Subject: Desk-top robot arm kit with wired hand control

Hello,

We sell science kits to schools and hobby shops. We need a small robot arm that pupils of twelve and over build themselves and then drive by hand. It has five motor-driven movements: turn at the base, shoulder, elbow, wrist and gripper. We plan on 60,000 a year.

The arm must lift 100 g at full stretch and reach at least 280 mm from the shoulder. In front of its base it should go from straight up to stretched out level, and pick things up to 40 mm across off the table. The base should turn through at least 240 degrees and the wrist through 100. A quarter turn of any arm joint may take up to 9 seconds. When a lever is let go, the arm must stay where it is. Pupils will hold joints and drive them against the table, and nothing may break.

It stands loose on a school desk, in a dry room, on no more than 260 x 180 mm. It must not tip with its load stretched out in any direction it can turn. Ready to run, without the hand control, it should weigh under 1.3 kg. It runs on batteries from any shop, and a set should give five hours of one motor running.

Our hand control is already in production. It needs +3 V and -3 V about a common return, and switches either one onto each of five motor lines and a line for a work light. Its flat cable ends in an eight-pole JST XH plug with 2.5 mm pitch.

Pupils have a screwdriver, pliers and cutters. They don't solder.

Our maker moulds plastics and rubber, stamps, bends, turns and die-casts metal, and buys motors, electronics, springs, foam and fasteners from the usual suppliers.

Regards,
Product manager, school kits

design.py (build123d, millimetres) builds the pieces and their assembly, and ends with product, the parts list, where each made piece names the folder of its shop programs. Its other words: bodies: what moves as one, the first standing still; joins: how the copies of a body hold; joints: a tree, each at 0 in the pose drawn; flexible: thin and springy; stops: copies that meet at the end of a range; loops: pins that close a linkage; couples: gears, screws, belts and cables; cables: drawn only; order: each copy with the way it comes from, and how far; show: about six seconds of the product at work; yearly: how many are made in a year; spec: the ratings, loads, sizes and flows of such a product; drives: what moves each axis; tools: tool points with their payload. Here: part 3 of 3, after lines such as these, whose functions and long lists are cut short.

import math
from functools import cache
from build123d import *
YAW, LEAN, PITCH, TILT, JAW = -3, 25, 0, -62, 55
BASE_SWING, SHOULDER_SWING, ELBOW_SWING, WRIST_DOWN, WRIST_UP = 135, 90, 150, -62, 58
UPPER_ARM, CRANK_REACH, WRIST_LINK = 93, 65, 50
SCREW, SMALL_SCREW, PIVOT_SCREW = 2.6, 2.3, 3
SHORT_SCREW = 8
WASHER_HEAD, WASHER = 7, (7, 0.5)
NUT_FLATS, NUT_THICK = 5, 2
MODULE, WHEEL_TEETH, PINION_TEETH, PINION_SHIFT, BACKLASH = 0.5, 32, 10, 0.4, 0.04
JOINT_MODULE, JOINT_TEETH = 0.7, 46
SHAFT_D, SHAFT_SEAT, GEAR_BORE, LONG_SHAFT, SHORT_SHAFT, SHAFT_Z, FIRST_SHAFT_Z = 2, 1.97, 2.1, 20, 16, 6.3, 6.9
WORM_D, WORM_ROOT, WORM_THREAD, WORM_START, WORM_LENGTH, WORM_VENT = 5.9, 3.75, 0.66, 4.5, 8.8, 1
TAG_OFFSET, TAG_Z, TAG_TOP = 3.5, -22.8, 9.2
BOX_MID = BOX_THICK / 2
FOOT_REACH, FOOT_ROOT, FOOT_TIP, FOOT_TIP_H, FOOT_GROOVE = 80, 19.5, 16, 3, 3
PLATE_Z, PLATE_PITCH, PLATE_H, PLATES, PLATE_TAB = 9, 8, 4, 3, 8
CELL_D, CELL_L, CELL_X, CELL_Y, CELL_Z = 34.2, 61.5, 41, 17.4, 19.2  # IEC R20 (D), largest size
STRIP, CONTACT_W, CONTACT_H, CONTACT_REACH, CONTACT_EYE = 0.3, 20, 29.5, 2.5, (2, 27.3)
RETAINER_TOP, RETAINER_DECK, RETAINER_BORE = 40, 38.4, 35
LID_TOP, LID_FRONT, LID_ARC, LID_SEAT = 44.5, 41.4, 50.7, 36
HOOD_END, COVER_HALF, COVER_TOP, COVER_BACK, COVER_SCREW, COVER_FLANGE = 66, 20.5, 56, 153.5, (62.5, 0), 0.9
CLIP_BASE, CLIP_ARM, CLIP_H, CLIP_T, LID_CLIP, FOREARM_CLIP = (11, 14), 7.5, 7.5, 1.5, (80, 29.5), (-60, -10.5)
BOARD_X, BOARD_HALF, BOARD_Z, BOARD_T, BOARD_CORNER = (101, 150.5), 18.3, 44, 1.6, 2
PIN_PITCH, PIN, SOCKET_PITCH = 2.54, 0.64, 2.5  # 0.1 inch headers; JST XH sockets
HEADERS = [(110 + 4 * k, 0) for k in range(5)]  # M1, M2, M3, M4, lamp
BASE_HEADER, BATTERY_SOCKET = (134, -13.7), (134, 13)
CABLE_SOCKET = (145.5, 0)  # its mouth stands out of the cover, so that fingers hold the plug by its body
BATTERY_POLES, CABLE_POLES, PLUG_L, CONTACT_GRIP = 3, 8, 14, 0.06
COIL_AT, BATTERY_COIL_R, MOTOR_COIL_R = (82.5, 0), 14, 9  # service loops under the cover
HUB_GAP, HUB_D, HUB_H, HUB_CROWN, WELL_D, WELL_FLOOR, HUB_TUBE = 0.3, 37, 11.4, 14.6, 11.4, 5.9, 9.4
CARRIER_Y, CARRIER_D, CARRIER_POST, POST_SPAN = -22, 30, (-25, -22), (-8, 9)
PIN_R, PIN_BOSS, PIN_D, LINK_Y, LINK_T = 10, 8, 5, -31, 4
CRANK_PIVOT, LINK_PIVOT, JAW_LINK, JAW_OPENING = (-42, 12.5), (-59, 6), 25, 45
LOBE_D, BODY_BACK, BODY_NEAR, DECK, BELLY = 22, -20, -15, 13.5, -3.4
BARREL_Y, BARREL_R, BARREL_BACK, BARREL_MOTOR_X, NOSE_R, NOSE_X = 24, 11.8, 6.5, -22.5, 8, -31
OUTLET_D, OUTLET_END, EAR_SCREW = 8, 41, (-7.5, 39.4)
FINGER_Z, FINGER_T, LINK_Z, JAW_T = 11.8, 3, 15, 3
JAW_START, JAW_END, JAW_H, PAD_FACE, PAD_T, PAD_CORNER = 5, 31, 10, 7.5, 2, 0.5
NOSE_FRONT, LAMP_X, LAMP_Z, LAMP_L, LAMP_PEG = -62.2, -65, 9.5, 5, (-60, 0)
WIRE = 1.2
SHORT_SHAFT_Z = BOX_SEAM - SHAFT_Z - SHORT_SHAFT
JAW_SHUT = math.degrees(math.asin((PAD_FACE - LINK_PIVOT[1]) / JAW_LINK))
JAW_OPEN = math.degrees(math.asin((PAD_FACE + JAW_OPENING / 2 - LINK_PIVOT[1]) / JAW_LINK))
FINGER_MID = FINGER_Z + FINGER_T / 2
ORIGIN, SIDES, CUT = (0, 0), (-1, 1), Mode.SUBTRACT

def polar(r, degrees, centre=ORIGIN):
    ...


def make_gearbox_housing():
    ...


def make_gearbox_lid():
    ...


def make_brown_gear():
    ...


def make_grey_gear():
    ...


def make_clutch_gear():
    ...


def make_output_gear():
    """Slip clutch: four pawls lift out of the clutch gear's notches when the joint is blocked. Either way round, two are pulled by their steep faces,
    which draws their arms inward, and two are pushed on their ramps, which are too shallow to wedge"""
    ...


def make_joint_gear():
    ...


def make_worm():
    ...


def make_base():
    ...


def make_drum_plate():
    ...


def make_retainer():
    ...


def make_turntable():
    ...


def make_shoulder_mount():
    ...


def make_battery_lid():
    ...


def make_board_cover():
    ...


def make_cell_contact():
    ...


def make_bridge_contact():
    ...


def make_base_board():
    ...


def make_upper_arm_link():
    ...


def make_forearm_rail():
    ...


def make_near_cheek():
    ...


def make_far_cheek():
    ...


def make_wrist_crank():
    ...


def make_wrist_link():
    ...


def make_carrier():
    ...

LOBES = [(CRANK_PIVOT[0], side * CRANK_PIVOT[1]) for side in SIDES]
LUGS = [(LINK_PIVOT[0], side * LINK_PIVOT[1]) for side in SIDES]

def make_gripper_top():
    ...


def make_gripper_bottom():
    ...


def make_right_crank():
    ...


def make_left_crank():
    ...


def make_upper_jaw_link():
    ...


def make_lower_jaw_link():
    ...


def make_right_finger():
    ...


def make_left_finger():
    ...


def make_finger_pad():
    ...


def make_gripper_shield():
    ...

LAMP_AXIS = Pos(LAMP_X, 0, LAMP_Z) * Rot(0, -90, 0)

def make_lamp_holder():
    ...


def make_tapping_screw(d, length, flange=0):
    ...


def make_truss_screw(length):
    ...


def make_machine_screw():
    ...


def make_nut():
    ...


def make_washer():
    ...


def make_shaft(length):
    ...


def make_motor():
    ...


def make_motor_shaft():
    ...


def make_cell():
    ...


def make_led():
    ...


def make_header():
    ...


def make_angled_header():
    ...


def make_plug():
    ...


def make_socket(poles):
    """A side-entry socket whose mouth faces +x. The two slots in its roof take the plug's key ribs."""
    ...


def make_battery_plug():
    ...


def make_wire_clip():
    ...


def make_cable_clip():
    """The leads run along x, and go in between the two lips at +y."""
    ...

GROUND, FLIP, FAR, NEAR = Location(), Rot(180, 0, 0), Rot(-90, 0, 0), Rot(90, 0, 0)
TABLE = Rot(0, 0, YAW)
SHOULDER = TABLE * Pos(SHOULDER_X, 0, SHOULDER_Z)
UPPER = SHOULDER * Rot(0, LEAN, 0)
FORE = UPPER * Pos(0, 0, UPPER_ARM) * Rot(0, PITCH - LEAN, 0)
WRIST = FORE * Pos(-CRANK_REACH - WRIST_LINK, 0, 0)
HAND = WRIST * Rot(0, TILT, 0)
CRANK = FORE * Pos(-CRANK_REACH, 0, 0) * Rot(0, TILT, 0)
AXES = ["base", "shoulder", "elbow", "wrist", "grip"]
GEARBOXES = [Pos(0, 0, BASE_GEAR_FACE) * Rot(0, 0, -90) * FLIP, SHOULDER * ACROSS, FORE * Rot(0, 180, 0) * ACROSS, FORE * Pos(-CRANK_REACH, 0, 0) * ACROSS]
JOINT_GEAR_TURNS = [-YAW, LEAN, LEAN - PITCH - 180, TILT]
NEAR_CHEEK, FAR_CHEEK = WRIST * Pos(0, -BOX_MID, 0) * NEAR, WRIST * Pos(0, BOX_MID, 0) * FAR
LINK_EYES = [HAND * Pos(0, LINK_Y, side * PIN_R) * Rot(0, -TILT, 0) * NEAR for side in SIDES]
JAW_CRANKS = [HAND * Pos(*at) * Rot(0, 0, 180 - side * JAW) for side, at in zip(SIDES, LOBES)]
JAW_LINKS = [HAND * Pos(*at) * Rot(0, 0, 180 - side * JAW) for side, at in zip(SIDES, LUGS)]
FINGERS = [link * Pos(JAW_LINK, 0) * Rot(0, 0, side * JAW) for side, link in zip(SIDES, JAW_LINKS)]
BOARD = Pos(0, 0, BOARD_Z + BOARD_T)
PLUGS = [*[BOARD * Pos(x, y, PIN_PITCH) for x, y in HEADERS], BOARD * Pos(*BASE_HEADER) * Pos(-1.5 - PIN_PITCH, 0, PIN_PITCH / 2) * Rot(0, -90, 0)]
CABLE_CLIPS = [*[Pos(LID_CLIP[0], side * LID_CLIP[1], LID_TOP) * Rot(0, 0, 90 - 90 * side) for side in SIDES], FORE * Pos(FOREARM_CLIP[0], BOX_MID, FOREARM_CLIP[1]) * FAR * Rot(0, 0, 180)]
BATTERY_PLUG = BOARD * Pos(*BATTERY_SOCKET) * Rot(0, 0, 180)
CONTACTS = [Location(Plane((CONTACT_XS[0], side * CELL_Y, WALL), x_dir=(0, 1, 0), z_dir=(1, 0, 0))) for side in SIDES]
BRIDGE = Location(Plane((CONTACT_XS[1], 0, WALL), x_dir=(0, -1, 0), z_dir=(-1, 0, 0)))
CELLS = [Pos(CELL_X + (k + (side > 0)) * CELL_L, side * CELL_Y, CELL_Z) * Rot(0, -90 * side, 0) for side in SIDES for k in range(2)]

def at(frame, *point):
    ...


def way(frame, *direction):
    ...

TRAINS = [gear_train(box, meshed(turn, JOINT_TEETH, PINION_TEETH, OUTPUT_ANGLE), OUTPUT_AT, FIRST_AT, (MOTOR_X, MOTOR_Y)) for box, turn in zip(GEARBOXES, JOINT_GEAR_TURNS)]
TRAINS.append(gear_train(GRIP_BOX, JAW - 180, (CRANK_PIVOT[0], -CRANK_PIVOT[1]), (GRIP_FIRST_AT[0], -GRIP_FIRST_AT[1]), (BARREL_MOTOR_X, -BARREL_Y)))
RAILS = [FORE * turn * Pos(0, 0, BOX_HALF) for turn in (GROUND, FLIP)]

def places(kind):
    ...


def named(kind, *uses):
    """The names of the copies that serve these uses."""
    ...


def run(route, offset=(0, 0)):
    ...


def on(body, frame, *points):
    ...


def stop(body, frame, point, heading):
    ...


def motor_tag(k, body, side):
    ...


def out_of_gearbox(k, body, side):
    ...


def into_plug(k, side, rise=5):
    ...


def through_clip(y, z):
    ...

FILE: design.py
def coil(r, start, end, z0, z1):
    """A service loop between two angles, in steps of 60 degrees."""
    steps = abs(end - start) // 60
    return on("base", GROUND, *[(*polar(r, start + (end - start) * k / steps, COIL_AT), z0 + (z1 - z0) * k / steps) for k in range(steps + 1)])


def into_battery_plug(pole):
    return [stop("base", BATTERY_PLUG, (x, -pole * SOCKET_PITCH, 3.1), (-1, 0, 0)) for x in (28, 11.5)]


def wire(colour, stops):
    return {"d": WIRE, "finish": f"{colour} plastic", "through": stops}


ELBOW_ROUTE = on("forearm", FORE, (-27, -17, 0), (-30, -23, -13)) + on("upper arm", GROUND, (13, -36, 124)) + on("base", GROUND, (52, -42, 98), (88, -36, 89), (98, -22, 96), (78, -12, 102), (48, -14, 92), (36, -26, 66), (33, -37, 51), (48, -33, 48)) \
    + through_clip(-27, 47.2) + on("base", GROUND, (106, -28, 52), (115, -21, 70), (117.5, -9, 78))
WRIST_ROUTE = on("forearm", FORE, (-40, -17, -8), (-41, -24, -20)) + on("upper arm", GROUND, (3, -38, 119)) + on("base", GROUND, (51, -45, 93), (92, -39, 85), (104, -24, 93), (82, -9, 98), (53, -12, 88), (43, -24, 68), (43, -33, 55), (55, -29, 50)) \
    + through_clip(-27, 49.2) + on("base", GROUND, (102, -27, 56), (110, -19, 72), (113.5, -8, 76))
SHOULDER_TAILS = [through_clip(-31, 47.8) + on("base", GROUND, (110, -33, 51), (126, -31, 68), (126, -19, 88), (122, -5, 83)),
                  through_clip(-31, 47.8) + on("base", GROUND, (112, -35, 50), (131, -34, 68), (128, -27, 96), (111, -14, 108), (100, 0, 102), (108, 8, 92), (119, 4, 80))]
SHOULDER_ROUTES = [on("turntable", SHOULDER, (25, -21, -9)) + on("base", GROUND, (25, -42, 51), (30, -56, 36), (43, -60, 31), (54, -54, 44), (61, -42, 51)) + SHOULDER_TAILS[0],
                   on("turntable", SHOULDER, (26, -21, -3)) + on("base", GROUND, (29, -37, 56), (34, -48, 50), (45, -47, 51), (57, -35, 50)) + SHOULDER_TAILS[1]]
FAR_ROUTE = on("forearm", FORE, (-95, 42, -19), (-85, 30, -14), (-76, 21, -11), *[(FOREARM_CLIP[0] + x, BOX_MID + CLIP_H / 2, FOREARM_CLIP[1]) for x in (-7, 0, 7)], (-44, 21.5, -8), (-34, 28, 1),
               (-20, 30, 13), (16, 31, 24), (44, 32, 14), (45, 32, -10)) \
    + on("upper arm", UPPER, (24, 30, 62), (19, 29, 44), (21, 29, 26)) \
    + on("base", GROUND, (46, 33, 60), (59, 31, 51)) + through_clip(28.5, 48.2) + on("base", GROUND, (104, 29, 53), (113, 21, 71))
FAR_OFFSETS = [(-0.65, -0.65), (-0.65, 0.65), (0.65, -0.65), (0.65, 0.65)]
CLIPS = [Location(Plane(p, z_dir=heading)) for _, p, heading in (run(FAR_ROUTE)[k] for k in (1, 13, 15))]
INSIDE_ROUTE = on("base", GROUND, (7, -27.5, 32), (18, -23, 31.5), (25.5, -11, 31.5), (32, -1, 31.5), (44, -1.2, 31.5), (64, -1.5, 33)) + coil(MOTOR_COIL_R, -90, 630, 38.5, 49.5) + on("base", GROUND, (101, -13, 48))

# Supply: four D cells give +3 V (red) and -3 V (black) about a centre tap (orange), 2.8 A at most. All three end in one keyed plug, on the base board's battery socket.
# These leads and M5's lie in loops under the cover, long enough to lay the lid beside the box, board and cover on it, while the cells are changed
# Motors M1 to M5, 3 V and 0.56 A each (0.7 A with the clutch slipping), return to the tap; each lever of the hand box puts one of them on either rail.
# M1 yellow, M2 and M3 blue, M4 and M5 orange and the lamp red (3 V, 20 mA), each with a black return, go to their own two-pin headers.
# The hand box, a controller in its own case, is left out: its flat cable plugs into the eight-pole socket. There are no encoders, brakes or stop button: a lever that is let go opens its circuit.
CABLES = []
for side, colours in zip(SIDES, (("orange", "blue", "yellow", "red"), ("black",) * 4)):
    pair, n = (0.65 * side, 0), int(side > 0)
    CABLES += [
        wire(colours[0], [motor_tag(0, "base", side), stop("base", TRAINS[0]["motor"], (side * TAG_OFFSET, -13, TAG_Z), (0, -1, 0)), *run(INSIDE_ROUTE, pair), *into_plug(5, side)]),
        wire(colours[0], [*out_of_gearbox(1, "turntable", side), *run(SHOULDER_ROUTES[n], pair), *into_plug(3, side)]),
        wire(colours[1], [*out_of_gearbox(2, "forearm", side), *run(ELBOW_ROUTE, pair), *into_plug(2, side)]),
        wire(colours[1], [*out_of_gearbox(3, "forearm", side), *run(WRIST_ROUTE, pair), *into_plug(1, side)]),
        wire(colours[2], [stop("hand", HAND, (0.3, BARREL_Y + side * TAG_OFFSET, TAG_TOP + 0.6), (0, 1, 0.1)), stop("hand", HAND, (0.7 * side, BARREL_Y + 9, 6.3), (0, 0.6, -0.85)),
                          stop("hand", HAND, (0.7 * side, OUTLET_END - 3.5, 0.7), (0, 1, -0.3)), stop("hand", HAND, (0.7 * side, OUTLET_END + 1, 0), (0, 1, -0.2)),
                          stop("hand", HAND, (-2 + side, OUTLET_END + 7, -9), (-0.2, 0, -1)), *run(FAR_ROUTE, FAR_OFFSETS[n]), stop("base", GROUND, (111.5, 9 + side, 77 + side), (-0.2, -1, 0)), *into_plug(0, side)]),
        wire(colours[3], [stop("hand", HAND, (LAMP_X + 5, 1.25 * side, LAMP_Z), (1, 0, -1.5)), stop("hand", HAND, (-58.8, 0.7 * side, 3), (0, 0, -1)), stop("hand", HAND, (-57.5, 0.7 * side, -9), (0.5, 0.1, -1)),
                          stop("hand", HAND, (-40, 14 + side, -21), (1, 1, -0.2)), stop("hand", HAND, (-16, 40 + side, -23), (1, 0.5, 0)), *run(FAR_ROUTE, FAR_OFFSETS[2 + n]),
                          stop("base", GROUND, (122, 9 + side, 79 + side), (0.5, -1, 0)), *into_plug(4, side)]),
        wire("red" if side > 0 else "black", [stop("base", CONTACTS[n], (0, CONTACT_EYE[1], -0.6), (-side, 0.6, -0.2)),
                                              *run(on("base", GROUND, (37, 9 * side, 33), (43, 3.4 * side, 34), (56, 2.2 * side, 34), (68, 5 + 1.5 * side, 36.5)) + coil(BATTERY_COIL_R + 1.3 * side, 90, -270, 39.5, 47.5)),
                                              *into_battery_plug(side)]),
    ]
CABLES.append(wire("orange", [stop("base", BRIDGE, (0, CONTACT_EYE[1], STRIP), (0, 0.2, 1)), *run(on("base", GROUND, (150, 0, 31), (120, 0, 31), (105, -0.5, 31.5)) + coil(BATTERY_COIL_R, -30, -270, 36.5, 47.5)), *into_battery_plug(0)]))


if __name__ == "__main__":
    assembly = Compound(children=[
        GROUND * make_base(),  # Base-1

        *[Pos(0, 0, PLATE_Z + k * PLATE_PITCH) * make_drum_plate() for k in range(PLATES)],  # Drum plate
        GROUND * make_retainer(),  # Retainer-1
        TABLE * make_turntable(),  # Turntable-1
        TABLE * make_shoulder_mount(),  # Shoulder mount-1
        GROUND * make_battery_lid(),  # Battery lid-1
        GROUND * make_board_cover(),  # Board cover-1
        *[place * make_cell_contact() for place in CONTACTS],  # Cell contact
        BRIDGE * make_bridge_contact(),  # Bridge contact-1
        *[place * make_cell() for place in CELLS],  # Cell
        Pos(0, 0, BOARD_Z) * make_base_board(),  # Base board-1
        *[BOARD * Pos(*p) * make_header() for p in HEADERS],  # Header
        BOARD * Pos(*BASE_HEADER) * make_angled_header(),  # Angled header-1
        BATTERY_PLUG * make_socket(BATTERY_POLES),  # Battery socket-1
        BOARD * Pos(*CABLE_SOCKET) * make_socket(CABLE_POLES),  # Cable socket-1
        *[place * make_plug() for place in PLUGS],  # Plug
        BATTERY_PLUG * make_battery_plug(),  # Battery plug-1
        *[box * make_gearbox_housing() for box in GEARBOXES],  # Gearbox housing
        *[box * make_gearbox_lid() for box in GEARBOXES],  # Gearbox lid
        *[train["motor"] * make_motor() for train in TRAINS],  # Motor
        *[train["rotor"] * make_motor_shaft() for train in TRAINS],  # Motor shaft
        *[train["rotor"] * Pos(0, 0, WORM_START) * make_worm() for train in TRAINS],  # Worm
        *[train["brown"] * make_brown_gear() for train in TRAINS],  # Brown gear
        *[train[level] * make_grey_gear() for train in TRAINS for level in ("upper", "lower")],  # Grey gear
        *[train["clutch"] * make_clutch_gear() for train in TRAINS],  # Clutch gear
        *[TRAINS[k]["output"] * make_output_gear() for k in (0, 1, 2, 4)],  # Output gear
        TRAINS[3]["output"] * make_output_gear(),  # White output gear-1
        *[box * Rot(0, 0, turn) * make_joint_gear() for box, turn in zip(GEARBOXES, JOINT_GEAR_TURNS)],  # Joint gear
        *[place * make_shaft(LONG_SHAFT) for place in places("Long shaft")],  # Long shaft
        HAND * Pos(*LOBES[1], SHORT_SHAFT_Z) * make_shaft(SHORT_SHAFT),  # Short shaft-1
        UPPER * Location(Plane((0, -BOX_MID - HUB_GAP, 0), x_dir=(0, 0, 1), z_dir=(0, -1, 0))) * make_upper_arm_link(),  # Upper-arm link-1
        UPPER * Location(Plane((0, BOX_MID + HUB_GAP, UPPER_ARM), x_dir=(0, 0, -1), z_dir=(0, 1, 0))) * make_upper_arm_link(),  # Upper-arm link-2
        *[place * make_forearm_rail() for place in RAILS],  # Forearm rail
        NEAR_CHEEK * make_near_cheek(),  # Near cheek-1
        FAR_CHEEK * make_far_cheek(),  # Far cheek-1
        CRANK * Pos(0, -BOX_MID - HUB_GAP, 0) * NEAR * make_wrist_crank(),  # Wrist crank-1
        *[place * make_wrist_link() for place in LINK_EYES],  # Wrist link
        HAND * Pos(0, CARRIER_Y, 0) * NEAR * make_carrier(),  # Carrier-1
        HAND * make_gripper_top(),  # Gripper top-1
        HAND * make_gripper_bottom(),  # Gripper bottom-1
        JAW_CRANKS[0] * make_left_crank(),  # Left crank-1
        JAW_CRANKS[1] * make_right_crank(),  # Right crank-1
        *[place * make_upper_jaw_link() for place in JAW_LINKS],  # Upper jaw link
        *[place * make_lower_jaw_link() for place in JAW_LINKS],  # Lower jaw link
        FINGERS[0] * make_left_finger(),  # Left finger-1
        FINGERS[1] * make_right_finger(),  # Right finger-1
        *[place * Pos(0, side * (PAD_FACE - PAD_T), FINGER_MID) * Rot(-90 * side, 0, 0) * make_finger_pad() for side, place in zip(SIDES, FINGERS)],  # Finger pad
        HAND * make_gripper_shield(),  # Gripper shield-1
        HAND * make_lamp_holder(),  # Lamp holder-1
        HAND * LAMP_AXIS * Pos(0, 0, -1) * Rot(0, 0, 90) * make_led(),  # LED-1
        *[place * make_wire_clip() for place in CLIPS],  # Wire clip
        *[place * make_cable_clip() for place in CABLE_CLIPS],  # Cable clip
        *[place * make_tapping_screw(SCREW, 10) for place in places("Screw 2.6x10")],  # Screw 2.6x10
        *[place * make_tapping_screw(SCREW, SHORT_SCREW) for place in places("Screw 2.6x8")],  # Screw 2.6x8
        *[place * make_tapping_screw(SCREW, 6, WASHER_HEAD) for place in places("Washer-head screw")],  # Washer-head screw
        *[place * make_tapping_screw(SMALL_SCREW, 7) for place in places("Screw 2.3x7")],  # Screw 2.3x7
        *[place * make_truss_screw(16) for place in places("Screw 3x16")],  # Screw 3x16
        *[place * make_truss_screw(11) for place in places("Screw 3x11")],  # Screw 3x11
        *[place * make_machine_screw() for place in places("Machine screw")],  # Machine screw
        *[place * make_washer() for place in places("Washer")],  # Washer
        *[place * make_nut() for place in places("Nut")],  # Nut
    ])


def moulded(name, colour="black", material="ABS"):
    shade = {"black": "#1f2022", "yellow": "#f2b90f", "brown": "#c8642d", "grey": "#55585c", "blue": "#1c3fb0", "white": "#f0f0ea"}[colour]
    return {name: {"folder": name.lower().replace(" ", "_").replace("-", "_"), "material": material, "finish": f"{shade} plastic"}}


def copies(name, *numbers):
    return [f"{name}-{n}" for n in numbers]


def hinge(name, parent, child, frame, axis=(0, 0, 1), **more):
    return {"name": name, "type": "hinge", "on": parent, "moves": child, "at": at(frame, 0, 0, 0), "axis": way(frame, *axis), **more}


def put(names, frame=GROUND, side=(0, 0, 1), travel=40, **more):
    return {"put": [names] if isinstance(names, str) else names, "from": way(frame, *side), "travel": travel, **more}


def gearbox_case(k):
    return [f"Gearbox housing-{k + 1}", f"Gearbox lid-{k + 1}", f"Motor-{k + 1}", *named("Nut", AXES[k]), *named("Long shaft", AXES[k]), *named("Screw 2.6x10", AXES[k])]


def motor_group(k):
    return {"group": f"motor {k + 1}", "steps": [{"put": [f"Motor-{k + 1}", f"Motor shaft-{k + 1}"]}, put(f"Worm-{k + 1}", TRAINS[k]["motor"], travel=12)]}


def output_group(k):
    return {"group": f"output {k + 1}", "steps": [{"put": [OUTPUTS[k]]}, put(OUTPUT_SHAFTS[k], TRAINS[k]["output"], travel=12)]}


def jaw_steps(hand, n):
    return [put(f"Lower jaw link-{n}", HAND, DOWN), put(f"{hand.capitalize()} finger-1", HAND), put(f"Upper jaw link-{n}", HAND), put([*named("Screw 3x16", hand), *named("Screw 3x11", hand)], HAND)]


def gearbox_group(k):
    box, n = GEARBOXES[k], k + 1
    stack = [named("Nut", AXES[k]), f"@output {n}", named("Long shaft", AXES[k]), f"Clutch gear-{n}", f"Grey gear-{2 * n}", f"Grey gear-{2 * n - 1}", f"Brown gear-{n}", f"@motor {n}", f"Gearbox lid-{n}"]
    return [motor_group(k), output_group(k), {"group": f"{AXES[k]} gearbox", "steps": [{"put": [f"Gearbox housing-{n}"]}, *[put(names, box) for names in stack], put(named("Screw 2.6x10", AXES[k]), box, DOWN)]}]


DOWN, TO_NEAR, TO_FAR, Y_AXIS = (0, 0, -1), (0, -1, 0), (0, 1, 0), (0, 1, 0)
OUTPUTS = ["Output gear-1", "Output gear-2", "Output gear-3", "White output gear-1", "Output gear-4"]
OUTPUT_SHAFTS = [*named("Long shaft", *[f"{axis} output" for axis in AXES]), "Short shaft-1"]
CARRIED_BY = ["base", "turntable", "forearm", "forearm", "hand"]
STAGE, LAST_STAGE = WHEEL_TEETH / PINION_TEETH, JOINT_TEETH / PINION_TEETH
MOTOR_NAME = "DC motor 130 size, 3 V 0.56 A, 0.74 mN m at 9700 rpm, knurled shaft, with 100 nF capacitor"
MOTOR_TORQUE, MOTOR_SPEED = 0.00074, 9700 * 6  # N m, degrees a second
CLUTCH_TORQUE, CLUTCH_LEAST = 0.23, 0.18  # N m at the output gear: the dry pawls slip at 0.18, 0.23 and 0.31 with a friction of 0.15, 0.25 and 0.35
WORM_YIELD, STAGE_YIELD, JOURNAL_YIELD = 0.31, 0.96, 0.86  # the worm runs dry; spur teeth, output journals and pivots get plastic-safe grease

# Each clutch gear is listed with its output gear: they turn as one up to CLUTCH_TORQUE, and slip beyond it
BODIES = {
    "base": ["Base-1"],
    "turntable": ["Turntable-1", "Joint gear-1", "Shoulder mount-1", *gearbox_case(1), *named("Screw 2.6x8", "mount"), *named("Machine screw", "mount"), *named("Washer", "mount"),
                  *named("Washer-head screw", "shoulder", "far shoulder")],
    "upper arm": [*copies("Upper-arm link", 1, 2), *copies("Joint gear", 2, 3), "Wire clip-2"],
    "forearm": [*gearbox_case(2), *gearbox_case(3), *copies("Forearm rail", 1, 2), "Near cheek-1", "Far cheek-1", "Wire clip-1", "Cable clip-3", *named("Machine screw", "top rail", "bottom rail"),
                *named("Screw 2.6x8", "near cheek", "far cheek"), *named("Screw 2.6x10", "drum"), *named("Washer-head screw", "elbow", "far elbow", "wrist", "carrier")],
    "wrist crank": ["Wrist crank-1", "Joint gear-4", *named("Washer-head screw", "crank pins")],
    "lower wrist link": ["Wrist link-1"],
    "upper wrist link": ["Wrist link-2"],
    "hand": ["Gripper bottom-1", "Gripper top-1", "Carrier-1", "Motor-5", "Gripper shield-1", "Lamp holder-1", "LED-1", *named("Long shaft", "grip"),
             *named("Screw 2.3x7", "belly", "ear"), *named("Screw 3x16", "crank"), *named("Washer-head screw", "carrier pins")],
    "right crank": ["Right crank-1", OUTPUTS[4], OUTPUT_SHAFTS[4], "Clutch gear-5", *named("Screw 2.3x7", "crank"), *named("Screw 3x11", "right heel")],
    "left crank": ["Left crank-1"],
    "left finger": ["Left finger-1", "Finger pad-1", *named("Screw 3x11", "left heel")],
    "right finger": ["Right finger-1", "Finger pad-2"],
    "left jaw link": ["Lower jaw link-1", "Upper jaw link-1", *named("Screw 3x16", "left"), *named("Screw 3x11", "left")],
    "right jaw link": ["Lower jaw link-2", "Upper jaw link-2", *named("Screw 3x16", "right"), *named("Screw 3x11", "right")],
}
# Each range is the joint's own. There are no limit switches: where the arm meets the base or the table sooner, the clutch slips.
JOINTS = [
    hinge("base", "base", "turntable", Pos(0, 0, RETAINER_TOP), range=[-BASE_SWING - YAW, BASE_SWING - YAW]),
    hinge("shoulder", "turntable", "upper arm", SHOULDER, Y_AXIS, range=[-SHOULDER_SWING - LEAN, SHOULDER_SWING - LEAN]),
    hinge("elbow", "upper arm", "forearm", FORE, Y_AXIS, range=[90 + LEAN - PITCH - ELBOW_SWING, 90 + LEAN - PITCH + ELBOW_SWING]),
    hinge("wrist", "forearm", "hand", HAND, Y_AXIS, range=[WRIST_DOWN - TILT, WRIST_UP - TILT]),
    hinge("wrist crank", "forearm", "wrist crank", CRANK * Pos(0, -BOX_MID, 0), Y_AXIS),
    *[hinge(f"{level} wrist link", "hand", f"{level} wrist link", eye * Pos(0, 0, LINK_T / 2)) for level, eye in zip(("lower", "upper"), LINK_EYES)],
    hinge("grip", "hand", "right crank", JAW_CRANKS[1] * Pos(0, 0, DECK), DOWN, range=[JAW_SHUT - JAW, JAW_OPEN - JAW]),
    hinge("left crank", "hand", "left crank", JAW_CRANKS[0] * Pos(0, 0, LINK_Z + JAW_T), DOWN),
    *[hinge(f"{hand} finger", f"{hand} crank", f"{hand} finger", crank * Pos(JAW_LINK, 0, LINK_Z)) for hand, crank in zip(("left", "right"), JAW_CRANKS)],
    *[hinge(f"{hand} jaw link", "hand", f"{hand} jaw link", link * Pos(0, 0, FINGER_MID)) for hand, link in zip(("left", "right"), JAW_LINKS)],
]
COUPLES = [{"follows": "left crank", "drive": "grip", "ratio": -1, "between": ["Left crank-1", "Right crank-1"]}]
DRIVES = []
for k, (axis, train, carrier) in enumerate(zip(AXES, TRAINS, CARRIED_BY)):
    n, output = k + 1, f"{axis} output" if k < 4 else "grip"
    if k < 4:
        BODIES[output] = [OUTPUTS[k], OUTPUT_SHAFTS[k], f"Clutch gear-{n}"]
        JOINTS.append(hinge(output, carrier, output, train["clutch"]))
        COUPLES.append({"follows": output, "drive": "wrist crank" if axis == "wrist" else axis, "ratio": LAST_STAGE * (1, -1, 1, -1)[k], "between": [OUTPUTS[k], f"Joint gear-{n}"]})
    driver, wheel = output, f"Clutch gear-{n}"
    for level, gear in (("lower", f"Grey gear-{2 * n}"), ("upper", f"Grey gear-{2 * n - 1}"), ("brown", f"Brown gear-{n}")):
        name = f"{axis} {level} gear"
        BODIES[name] = [gear]
        JOINTS.append(hinge(name, carrier, name, train[level]))
        COUPLES.append({"follows": name, "drive": driver, "ratio": -STAGE, "between": [gear, wheel]})
        driver, wheel = name, gear
    BODIES[f"{axis} rotor"] = [f"Motor shaft-{n}", f"Worm-{n}"]
    JOINTS.append(hinge(f"{axis} rotor", carrier, f"{axis} rotor", train["rotor"]))
    COUPLES.append({"follows": f"{axis} rotor", "drive": driver, "ratio": WHEEL_TEETH * train["side"], "between": [f"Worm-{n}", wheel]})
    last, last_yield = (LAST_STAGE, STAGE_YIELD) if k < 4 else (1, 1)
    to_clutch, to_joint = WHEEL_TEETH * STAGE**3, last * last_yield * JOURNAL_YIELD
    # Rated is what both the motor and the weakest clutch give, peak the usual slip; the worm holds without a brake
    DRIVES.append({"joint": axis, "by": [f"Motor-{n}", f"Motor shaft-{n}"], "rated": round(min(MOTOR_TORQUE * to_clutch * WORM_YIELD * STAGE_YIELD**3, CLUTCH_LEAST) * to_joint, 2),
                   "peak": round(CLUTCH_TORQUE * to_joint, 2), "speed": round(MOTOR_SPEED / to_clutch / last)})

ORDER = [
    *[step for k in range(4) for step in gearbox_group(k)],
    {"put": ["Base-1"]},
    *[put(f"Drum plate-{k + 1}") for k in range(PLATES)],
    put("@base gearbox"),
    put([*copies("Cell contact", 1, 2), "Bridge contact-1"]),
    put("Retainer-1"), put(named("Screw 2.6x10", "retainer")),
    put("Joint gear-1"), put("Turntable-1"), put(named("Washer", "base")), put(named("Washer-head screw", "base")),
    {"group": "shoulder", "steps": [{"put": ["Shoulder mount-1"]}, put("@shoulder gearbox"), put(named("Washer", "mount"), side=DOWN), put(named("Machine screw", "mount"), side=DOWN)]},
    put("@shoulder"), put(named("Screw 2.6x8", "mount")),
    {"group": "forearm", "steps": [{"put": ["Forearm rail-2"]}, put("@elbow gearbox", FORE, travel=50), put("@wrist gearbox", FORE, travel=50), put(named("Machine screw", "bottom rail"), FORE, DOWN),
                                   put("Forearm rail-1", FORE), put(named("Machine screw", "top rail"), FORE), put(copies("Joint gear", 3, 4), FORE, TO_NEAR)]},
    put("Joint gear-2", TABLE, TO_NEAR), put("Upper-arm link-1", TABLE, TO_NEAR), put(named("Washer-head screw", "shoulder"), TABLE, TO_NEAR),
    put("@forearm", TABLE, TO_FAR, 60), put(named("Washer-head screw", "elbow"), TABLE, TO_NEAR),
    put("Upper-arm link-2", TABLE, TO_FAR), put(named("Washer-head screw", "far shoulder", "far elbow"), TABLE, TO_FAR),
    motor_group(4),
    {"group": "lamp", "steps": [{"put": ["Lamp holder-1"]}, put("LED-1", HAND, (1, 0, 0), 15)]},
    {"group": "cheeks", "steps": [{"put": ["Near cheek-1"]}, put("Far cheek-1", WRIST, TO_FAR), put(named("Screw 2.6x10", "drum"), WRIST, TO_FAR)]},
    {"group": "gripper", "steps": [
        {"put": ["Gripper bottom-1"]}, put([*named("Long shaft", "grip"), OUTPUT_SHAFTS[4]], HAND),
        *[put(name, HAND) for name in ("Brown gear-5", "@motor 5", "Grey gear-9", "Grey gear-10", "Clutch gear-5", OUTPUTS[4])],
        put("@cheeks", HAND, turn={"at": at(HAND, 0, 0, 0), "axis": way(HAND, *Y_AXIS), "angle": TILT - 60}),
        put("Carrier-1", HAND, turn={"at": at(HAND, *CARRIER_POST, 0), "axis": way(HAND, *DOWN), "angle": 45}), put("Gripper top-1", HAND),
        put(named("Screw 2.3x7", "ear"), HAND), put(named("Screw 2.3x7", "belly"), HAND, DOWN), put(named("Washer-head screw", "carrier"), HAND, TO_NEAR),
        *jaw_steps("left", 1), *jaw_steps("right", 2),
        put("Right crank-1", HAND), put(named("Screw 2.3x7", "crank"), HAND), put(named("Screw 3x11", "right heel"), HAND, DOWN),
        put("Left crank-1", HAND), put([*named("Screw 3x16", "crank"), *named("Screw 3x11", "left heel")], HAND),
        put("Finger pad-1", HAND, TO_FAR, 10), put("Finger pad-2", HAND, TO_NEAR, 10),
        {"put": ["@lamp"], "path": [way(HAND, 0, 0, 2), way(HAND, -50, 0, 0)]}, put("Gripper shield-1", HAND)]},
    put("@gripper", FORE, (-1, 0, 0), 50), put(named("Screw 2.6x8", "near cheek"), FORE, TO_NEAR, 15), put(named("Screw 2.6x8", "far cheek"), FORE, TO_FAR, 15),
    put("Wrist crank-1", FORE, TO_NEAR), put(named("Washer-head screw", "wrist"), FORE, TO_NEAR),
    put(copies("Wrist link", 1, 2), FORE, TO_NEAR), put(named("Washer-head screw", "carrier pins", "crank pins"), FORE, TO_NEAR),
    *[{"put": [cell], "path": [[CELL_L / 4, 0, 0], [0, 0, 40]]} for cell in copies("Cell", 1, 3)], *[put(cell) for cell in copies("Cell", 2, 4)],
    put("Battery lid-1", travel=25), put(named("Screw 2.6x10", "lid"), travel=25),
    {"group": "board", "steps": [{"put": ["Base board-1"]}, put([*copies("Header", 1, 2, 3, 4, 5), "Angled header-1", "Battery socket-1", "Cable socket-1"], travel=10)]},
    put("@board"), put(named("Screw 2.6x8", "board")), {"put": ["Plug-6", "Battery plug-1"], "path": [[-7, 0, 0], [0, 0, 20]]},
    put("Board cover-1", turn={"at": [COVER_BACK, 0, LID_TOP], "axis": Y_AXIS, "angle": 25}), put(named("Washer-head screw", "cover"), travel=15), put(copies("Plug", 1, 2, 3, 4, 5), travel=20),
    *[put(f"Cable clip-{k + 1}", place, travel=15) for k, place in enumerate(CABLE_CLIPS)],
    *[put(f"Wire clip-{k + 1}", side=TO_FAR, travel=15) for k in range(len(CLIPS))],
]

product = {
    "name": "Wired five-motor robot arm kit",
    "yearly": 60000,
    "pieces": {
        **{name: piece for names, colour, material in (
            (("Base", "Retainer", "Turntable", "Shoulder mount", "Battery lid", "Upper-arm link", "Forearm rail", "Near cheek", "Far cheek", "Wrist crank", "Wrist link", "Carrier",
              "Gripper top", "Gripper bottom", "Left crank", "Right crank", "Upper jaw link", "Lower jaw link", "Left finger", "Right finger", "Lamp holder"), "black", "ABS"),
            (("Drum plate", "Board cover", "Gearbox housing", "Gearbox lid", "Gripper shield"), "yellow", "ABS"),
            (("Output gear", "Joint gear"), "black", "acetal (POM)"), (("Worm",), "white", "acetal (POM)"), (("Brown gear",), "brown", "acetal (POM)"),
            (("Grey gear",), "grey", "acetal (POM)"), (("Clutch gear",), "blue", "acetal (POM)"),
        ) for each in names for name, piece in moulded(each, colour, material).items()},
        "White output gear": moulded("Output gear", "white", "acetal (POM)")["Output gear"],
        "Finger pad": {"folder": "finger_pad", "material": "foam", "finish": "black foam"},
        "Cell contact": {"folder": "cell_contact", "material": "spring steel", "finish": "nickel", "flexible": True},
        "Bridge contact": {"folder": "bridge_contact", "material": "spring steel", "finish": "nickel", "flexible": True},
        "Base board": {"folder": "base_board", "material": "FR4", "finish": "#4b5320 plastic"},
        "Motor": {"bought": MOTOR_NAME, "material": "steel", "finish": "zinc steel", "grams": 16},
        "Motor shaft": {"bought": MOTOR_NAME, "material": "steel", "finish": "steel", "grams": 0.9},
        "Cell": {"bought": "alkaline D cell LR20, 1.5 V", "material": "steel", "finish": "#2a3a8c paint", "grams": 140},
        "LED": {"bought": "LED 3", "finish": "clear"},
        "Header": {"bought": "pin header 1x2, 2.54 mm, 3 A", "material": "brass", "finish": "black plastic", "grams": 0.1},
        "Angled header": {"bought": "right-angle pin header 1x2, 2.54 mm, 3 A", "material": "brass", "finish": "black plastic", "grams": 0.1},
        "Plug": {"bought": "crimp plug 1x2, 2.54 mm, 3 A", "material": "PA6", "finish": "black plastic", "grams": 0.3},
        "Battery socket": {"bought": "JST XH side-entry socket S3B-XH-A, 3 A", "material": "brass", "finish": "white plastic", "grams": 0.4},
        "Cable socket": {"bought": "JST XH side-entry socket S8B-XH-A, 3 A", "material": "brass", "finish": "white plastic", "grams": 1.2},
        "Battery plug": {"bought": "JST XH crimp plug XHP-3, 3 A", "material": "PA6", "finish": "white plastic", "grams": 0.3},
        "Wire clip": {"bought": "split wire clip 3.6 x 8", "material": "HDPE", "finish": "white plastic", "grams": 0.1},
        "Cable clip": {"bought": "self-adhesive cable clip 11 x 14", "material": "PA6", "finish": "black plastic", "grams": 0.5},
        "Long shaft": {"bought": "ISO2338 2x20"},
        "Short shaft": {"bought": "ISO2338 2x16"},
        **{f"Screw {size}": {"bought": f"TAPPING {size}"} for size in ("2.6x10", "2.6x8", "2.3x7")},
        **{f"Screw 3x{length}": {"bought": f"truss head tapping screw 3x{length}", "material": "steel", "finish": "zinc steel",
                                 "threads": [{"male": True, "d": PIVOT_SCREW, "pitch": -1.2, "from": [0, 0, 0], "to": [0, 0, -length]}]} for length in (16, 11)},
        "Washer-head screw": {"bought": "washer-head tapping screw 2.6x6", "material": "steel", "finish": "zinc steel", "grams": 0.55,
                              "threads": [{"male": True, "d": SCREW, "pitch": -1.17, "from": [0, 0, 0], "to": [0, 0, -6]}]},
        "Machine screw": {"bought": "pan head machine screw M2.6x6", "material": "steel", "finish": "zinc steel", "grams": 0.45,
                          "threads": [{"male": True, "d": SCREW, "pitch": 0.45, "from": [0, 0, 0], "to": [0, 0, -6]}]},
        "Nut": {"bought": "hexagon nut M2.6", "material": "steel", "finish": "zinc steel", "grams": 0.26,
                "threads": [{"male": False, "d": SCREW, "pitch": 0.45, "from": [0, 0, 0], "to": [0, 0, NUT_THICK]}]},
        "Washer": {"bought": "plain washer 2.8 x 7 x 0.5", "material": "steel", "finish": "zinc steel", "grams": 0.13},
    },
    "bodies": BODIES,
    "joins": [
        *[[f"Worm-{k + 1}", f"Motor shaft-{k + 1}", "press"] for k in range(5)],  # the shaft's knurl bites into the worm and is not drawn
        *[[named("Long shaft", axis)[0], f"Gearbox housing-{k + 1}", "press"] for k, axis in enumerate(AXES[:4])],
        [*named("Long shaft", "grip"), "Gripper bottom-1", "press"],
        *[[shaft, gear, "press"] for shaft, gear in zip(OUTPUT_SHAFTS, OUTPUTS)],  # a stop at each end holds a shaft that comes out loose
        *[[part, "Base board-1", "solder"] for part in (*copies("Header", 1, 2, 3, 4, 5), "Angled header-1", "Battery socket-1", "Cable socket-1")],
        *[[plug, header, "press"] for plug, header in zip(copies("Plug", *range(1, 7)), [*copies("Header", *range(1, 6)), "Angled header-1"])],
        ["Battery plug-1", "Battery socket-1", "press"],  # plugs hold by their spring contacts and pull off by hand
        ["Finger pad-1", "Left finger-1", "glue"], ["Finger pad-2", "Right finger-1", "glue"],  # self-adhesive
        ["Cable clip-1", "Battery lid-1", "glue"], ["Cable clip-2", "Battery lid-1", "glue"], ["Cable clip-3", "Gearbox lid-4", "glue"],  # self-adhesive
        ["Gripper shield-1", "Gripper top-1", "snap"],  # its two other pegs are push fits
        ["Lamp holder-1", "Gripper top-1", "press"], ["LED-1", "Lamp holder-1", "press"],  # the slit holder springs round the LED
    ],
    "joints": JOINTS,
    "stops": [
        *[{"joint": "wrist", "at": tilt - TILT, "between": ["Wrist crank-1", "Near cheek-1"]} for tilt in (WRIST_DOWN, WRIST_UP)],
        {"joint": "grip", "at": JAW_OPEN - JAW, "between": ["Right crank-1", "Gripper top-1"]},
    ],
    "loops": [
        *[{"between": [f"{level} wrist link", "wrist crank"], "at": at(eye, WRIST_LINK, 0, LINK_T / 2), "axis": way(eye, 0, 0, 1)} for level, eye in zip(("lower", "upper"), LINK_EYES)],
        *[{"between": [f"{hand} finger", f"{hand} jaw link"], "at": at(place, 0, 0, FINGER_MID), "axis": way(place, 0, 0, 1)} for hand, place in zip(("left", "right"), FINGERS)],
    ],
    "couples": COUPLES,
    "drives": DRIVES,
    "tools": [{"on": "Gripper top-1", "at": at(HAND, polar(JAW_LINK, 180 - JAW, LUGS[1])[0] - (JAW_START + JAW_END) / 2, 0, FINGER_MID), "payload_kg": 0.1}],
    "cables": CABLES,
    "order": ORDER,
    "show": [
        {"move": {"shoulder": -55, "elbow": 40, "wrist": 5, "grip": 18}, "seconds": 1.3},
        {"light": True, "move": {"grip": -40}, "seconds": 0.7},
        {"move": {"shoulder": -20, "elbow": 50, "wrist": 70}, "seconds": 1.1},
        {"move": {"base": 70}, "seconds": 1},
        {"move": {"shoulder": -55, "elbow": 40, "wrist": 5}, "seconds": 1},
        {"move": {"grip": 18}, "seconds": 0.5},
        {"move": {"base": 0, "shoulder": 0, "elbow": 0, "wrist": 0, "grip": 0}, "seconds": 1.2},
    ],
    # The supply is 6 V from rail to rail; each motor and the lamp get half of it
    "spec": {"grams": 658 - 110 + 560, "volts": 6, "size": [None, 2 * FOOT_REACH, None]},
}
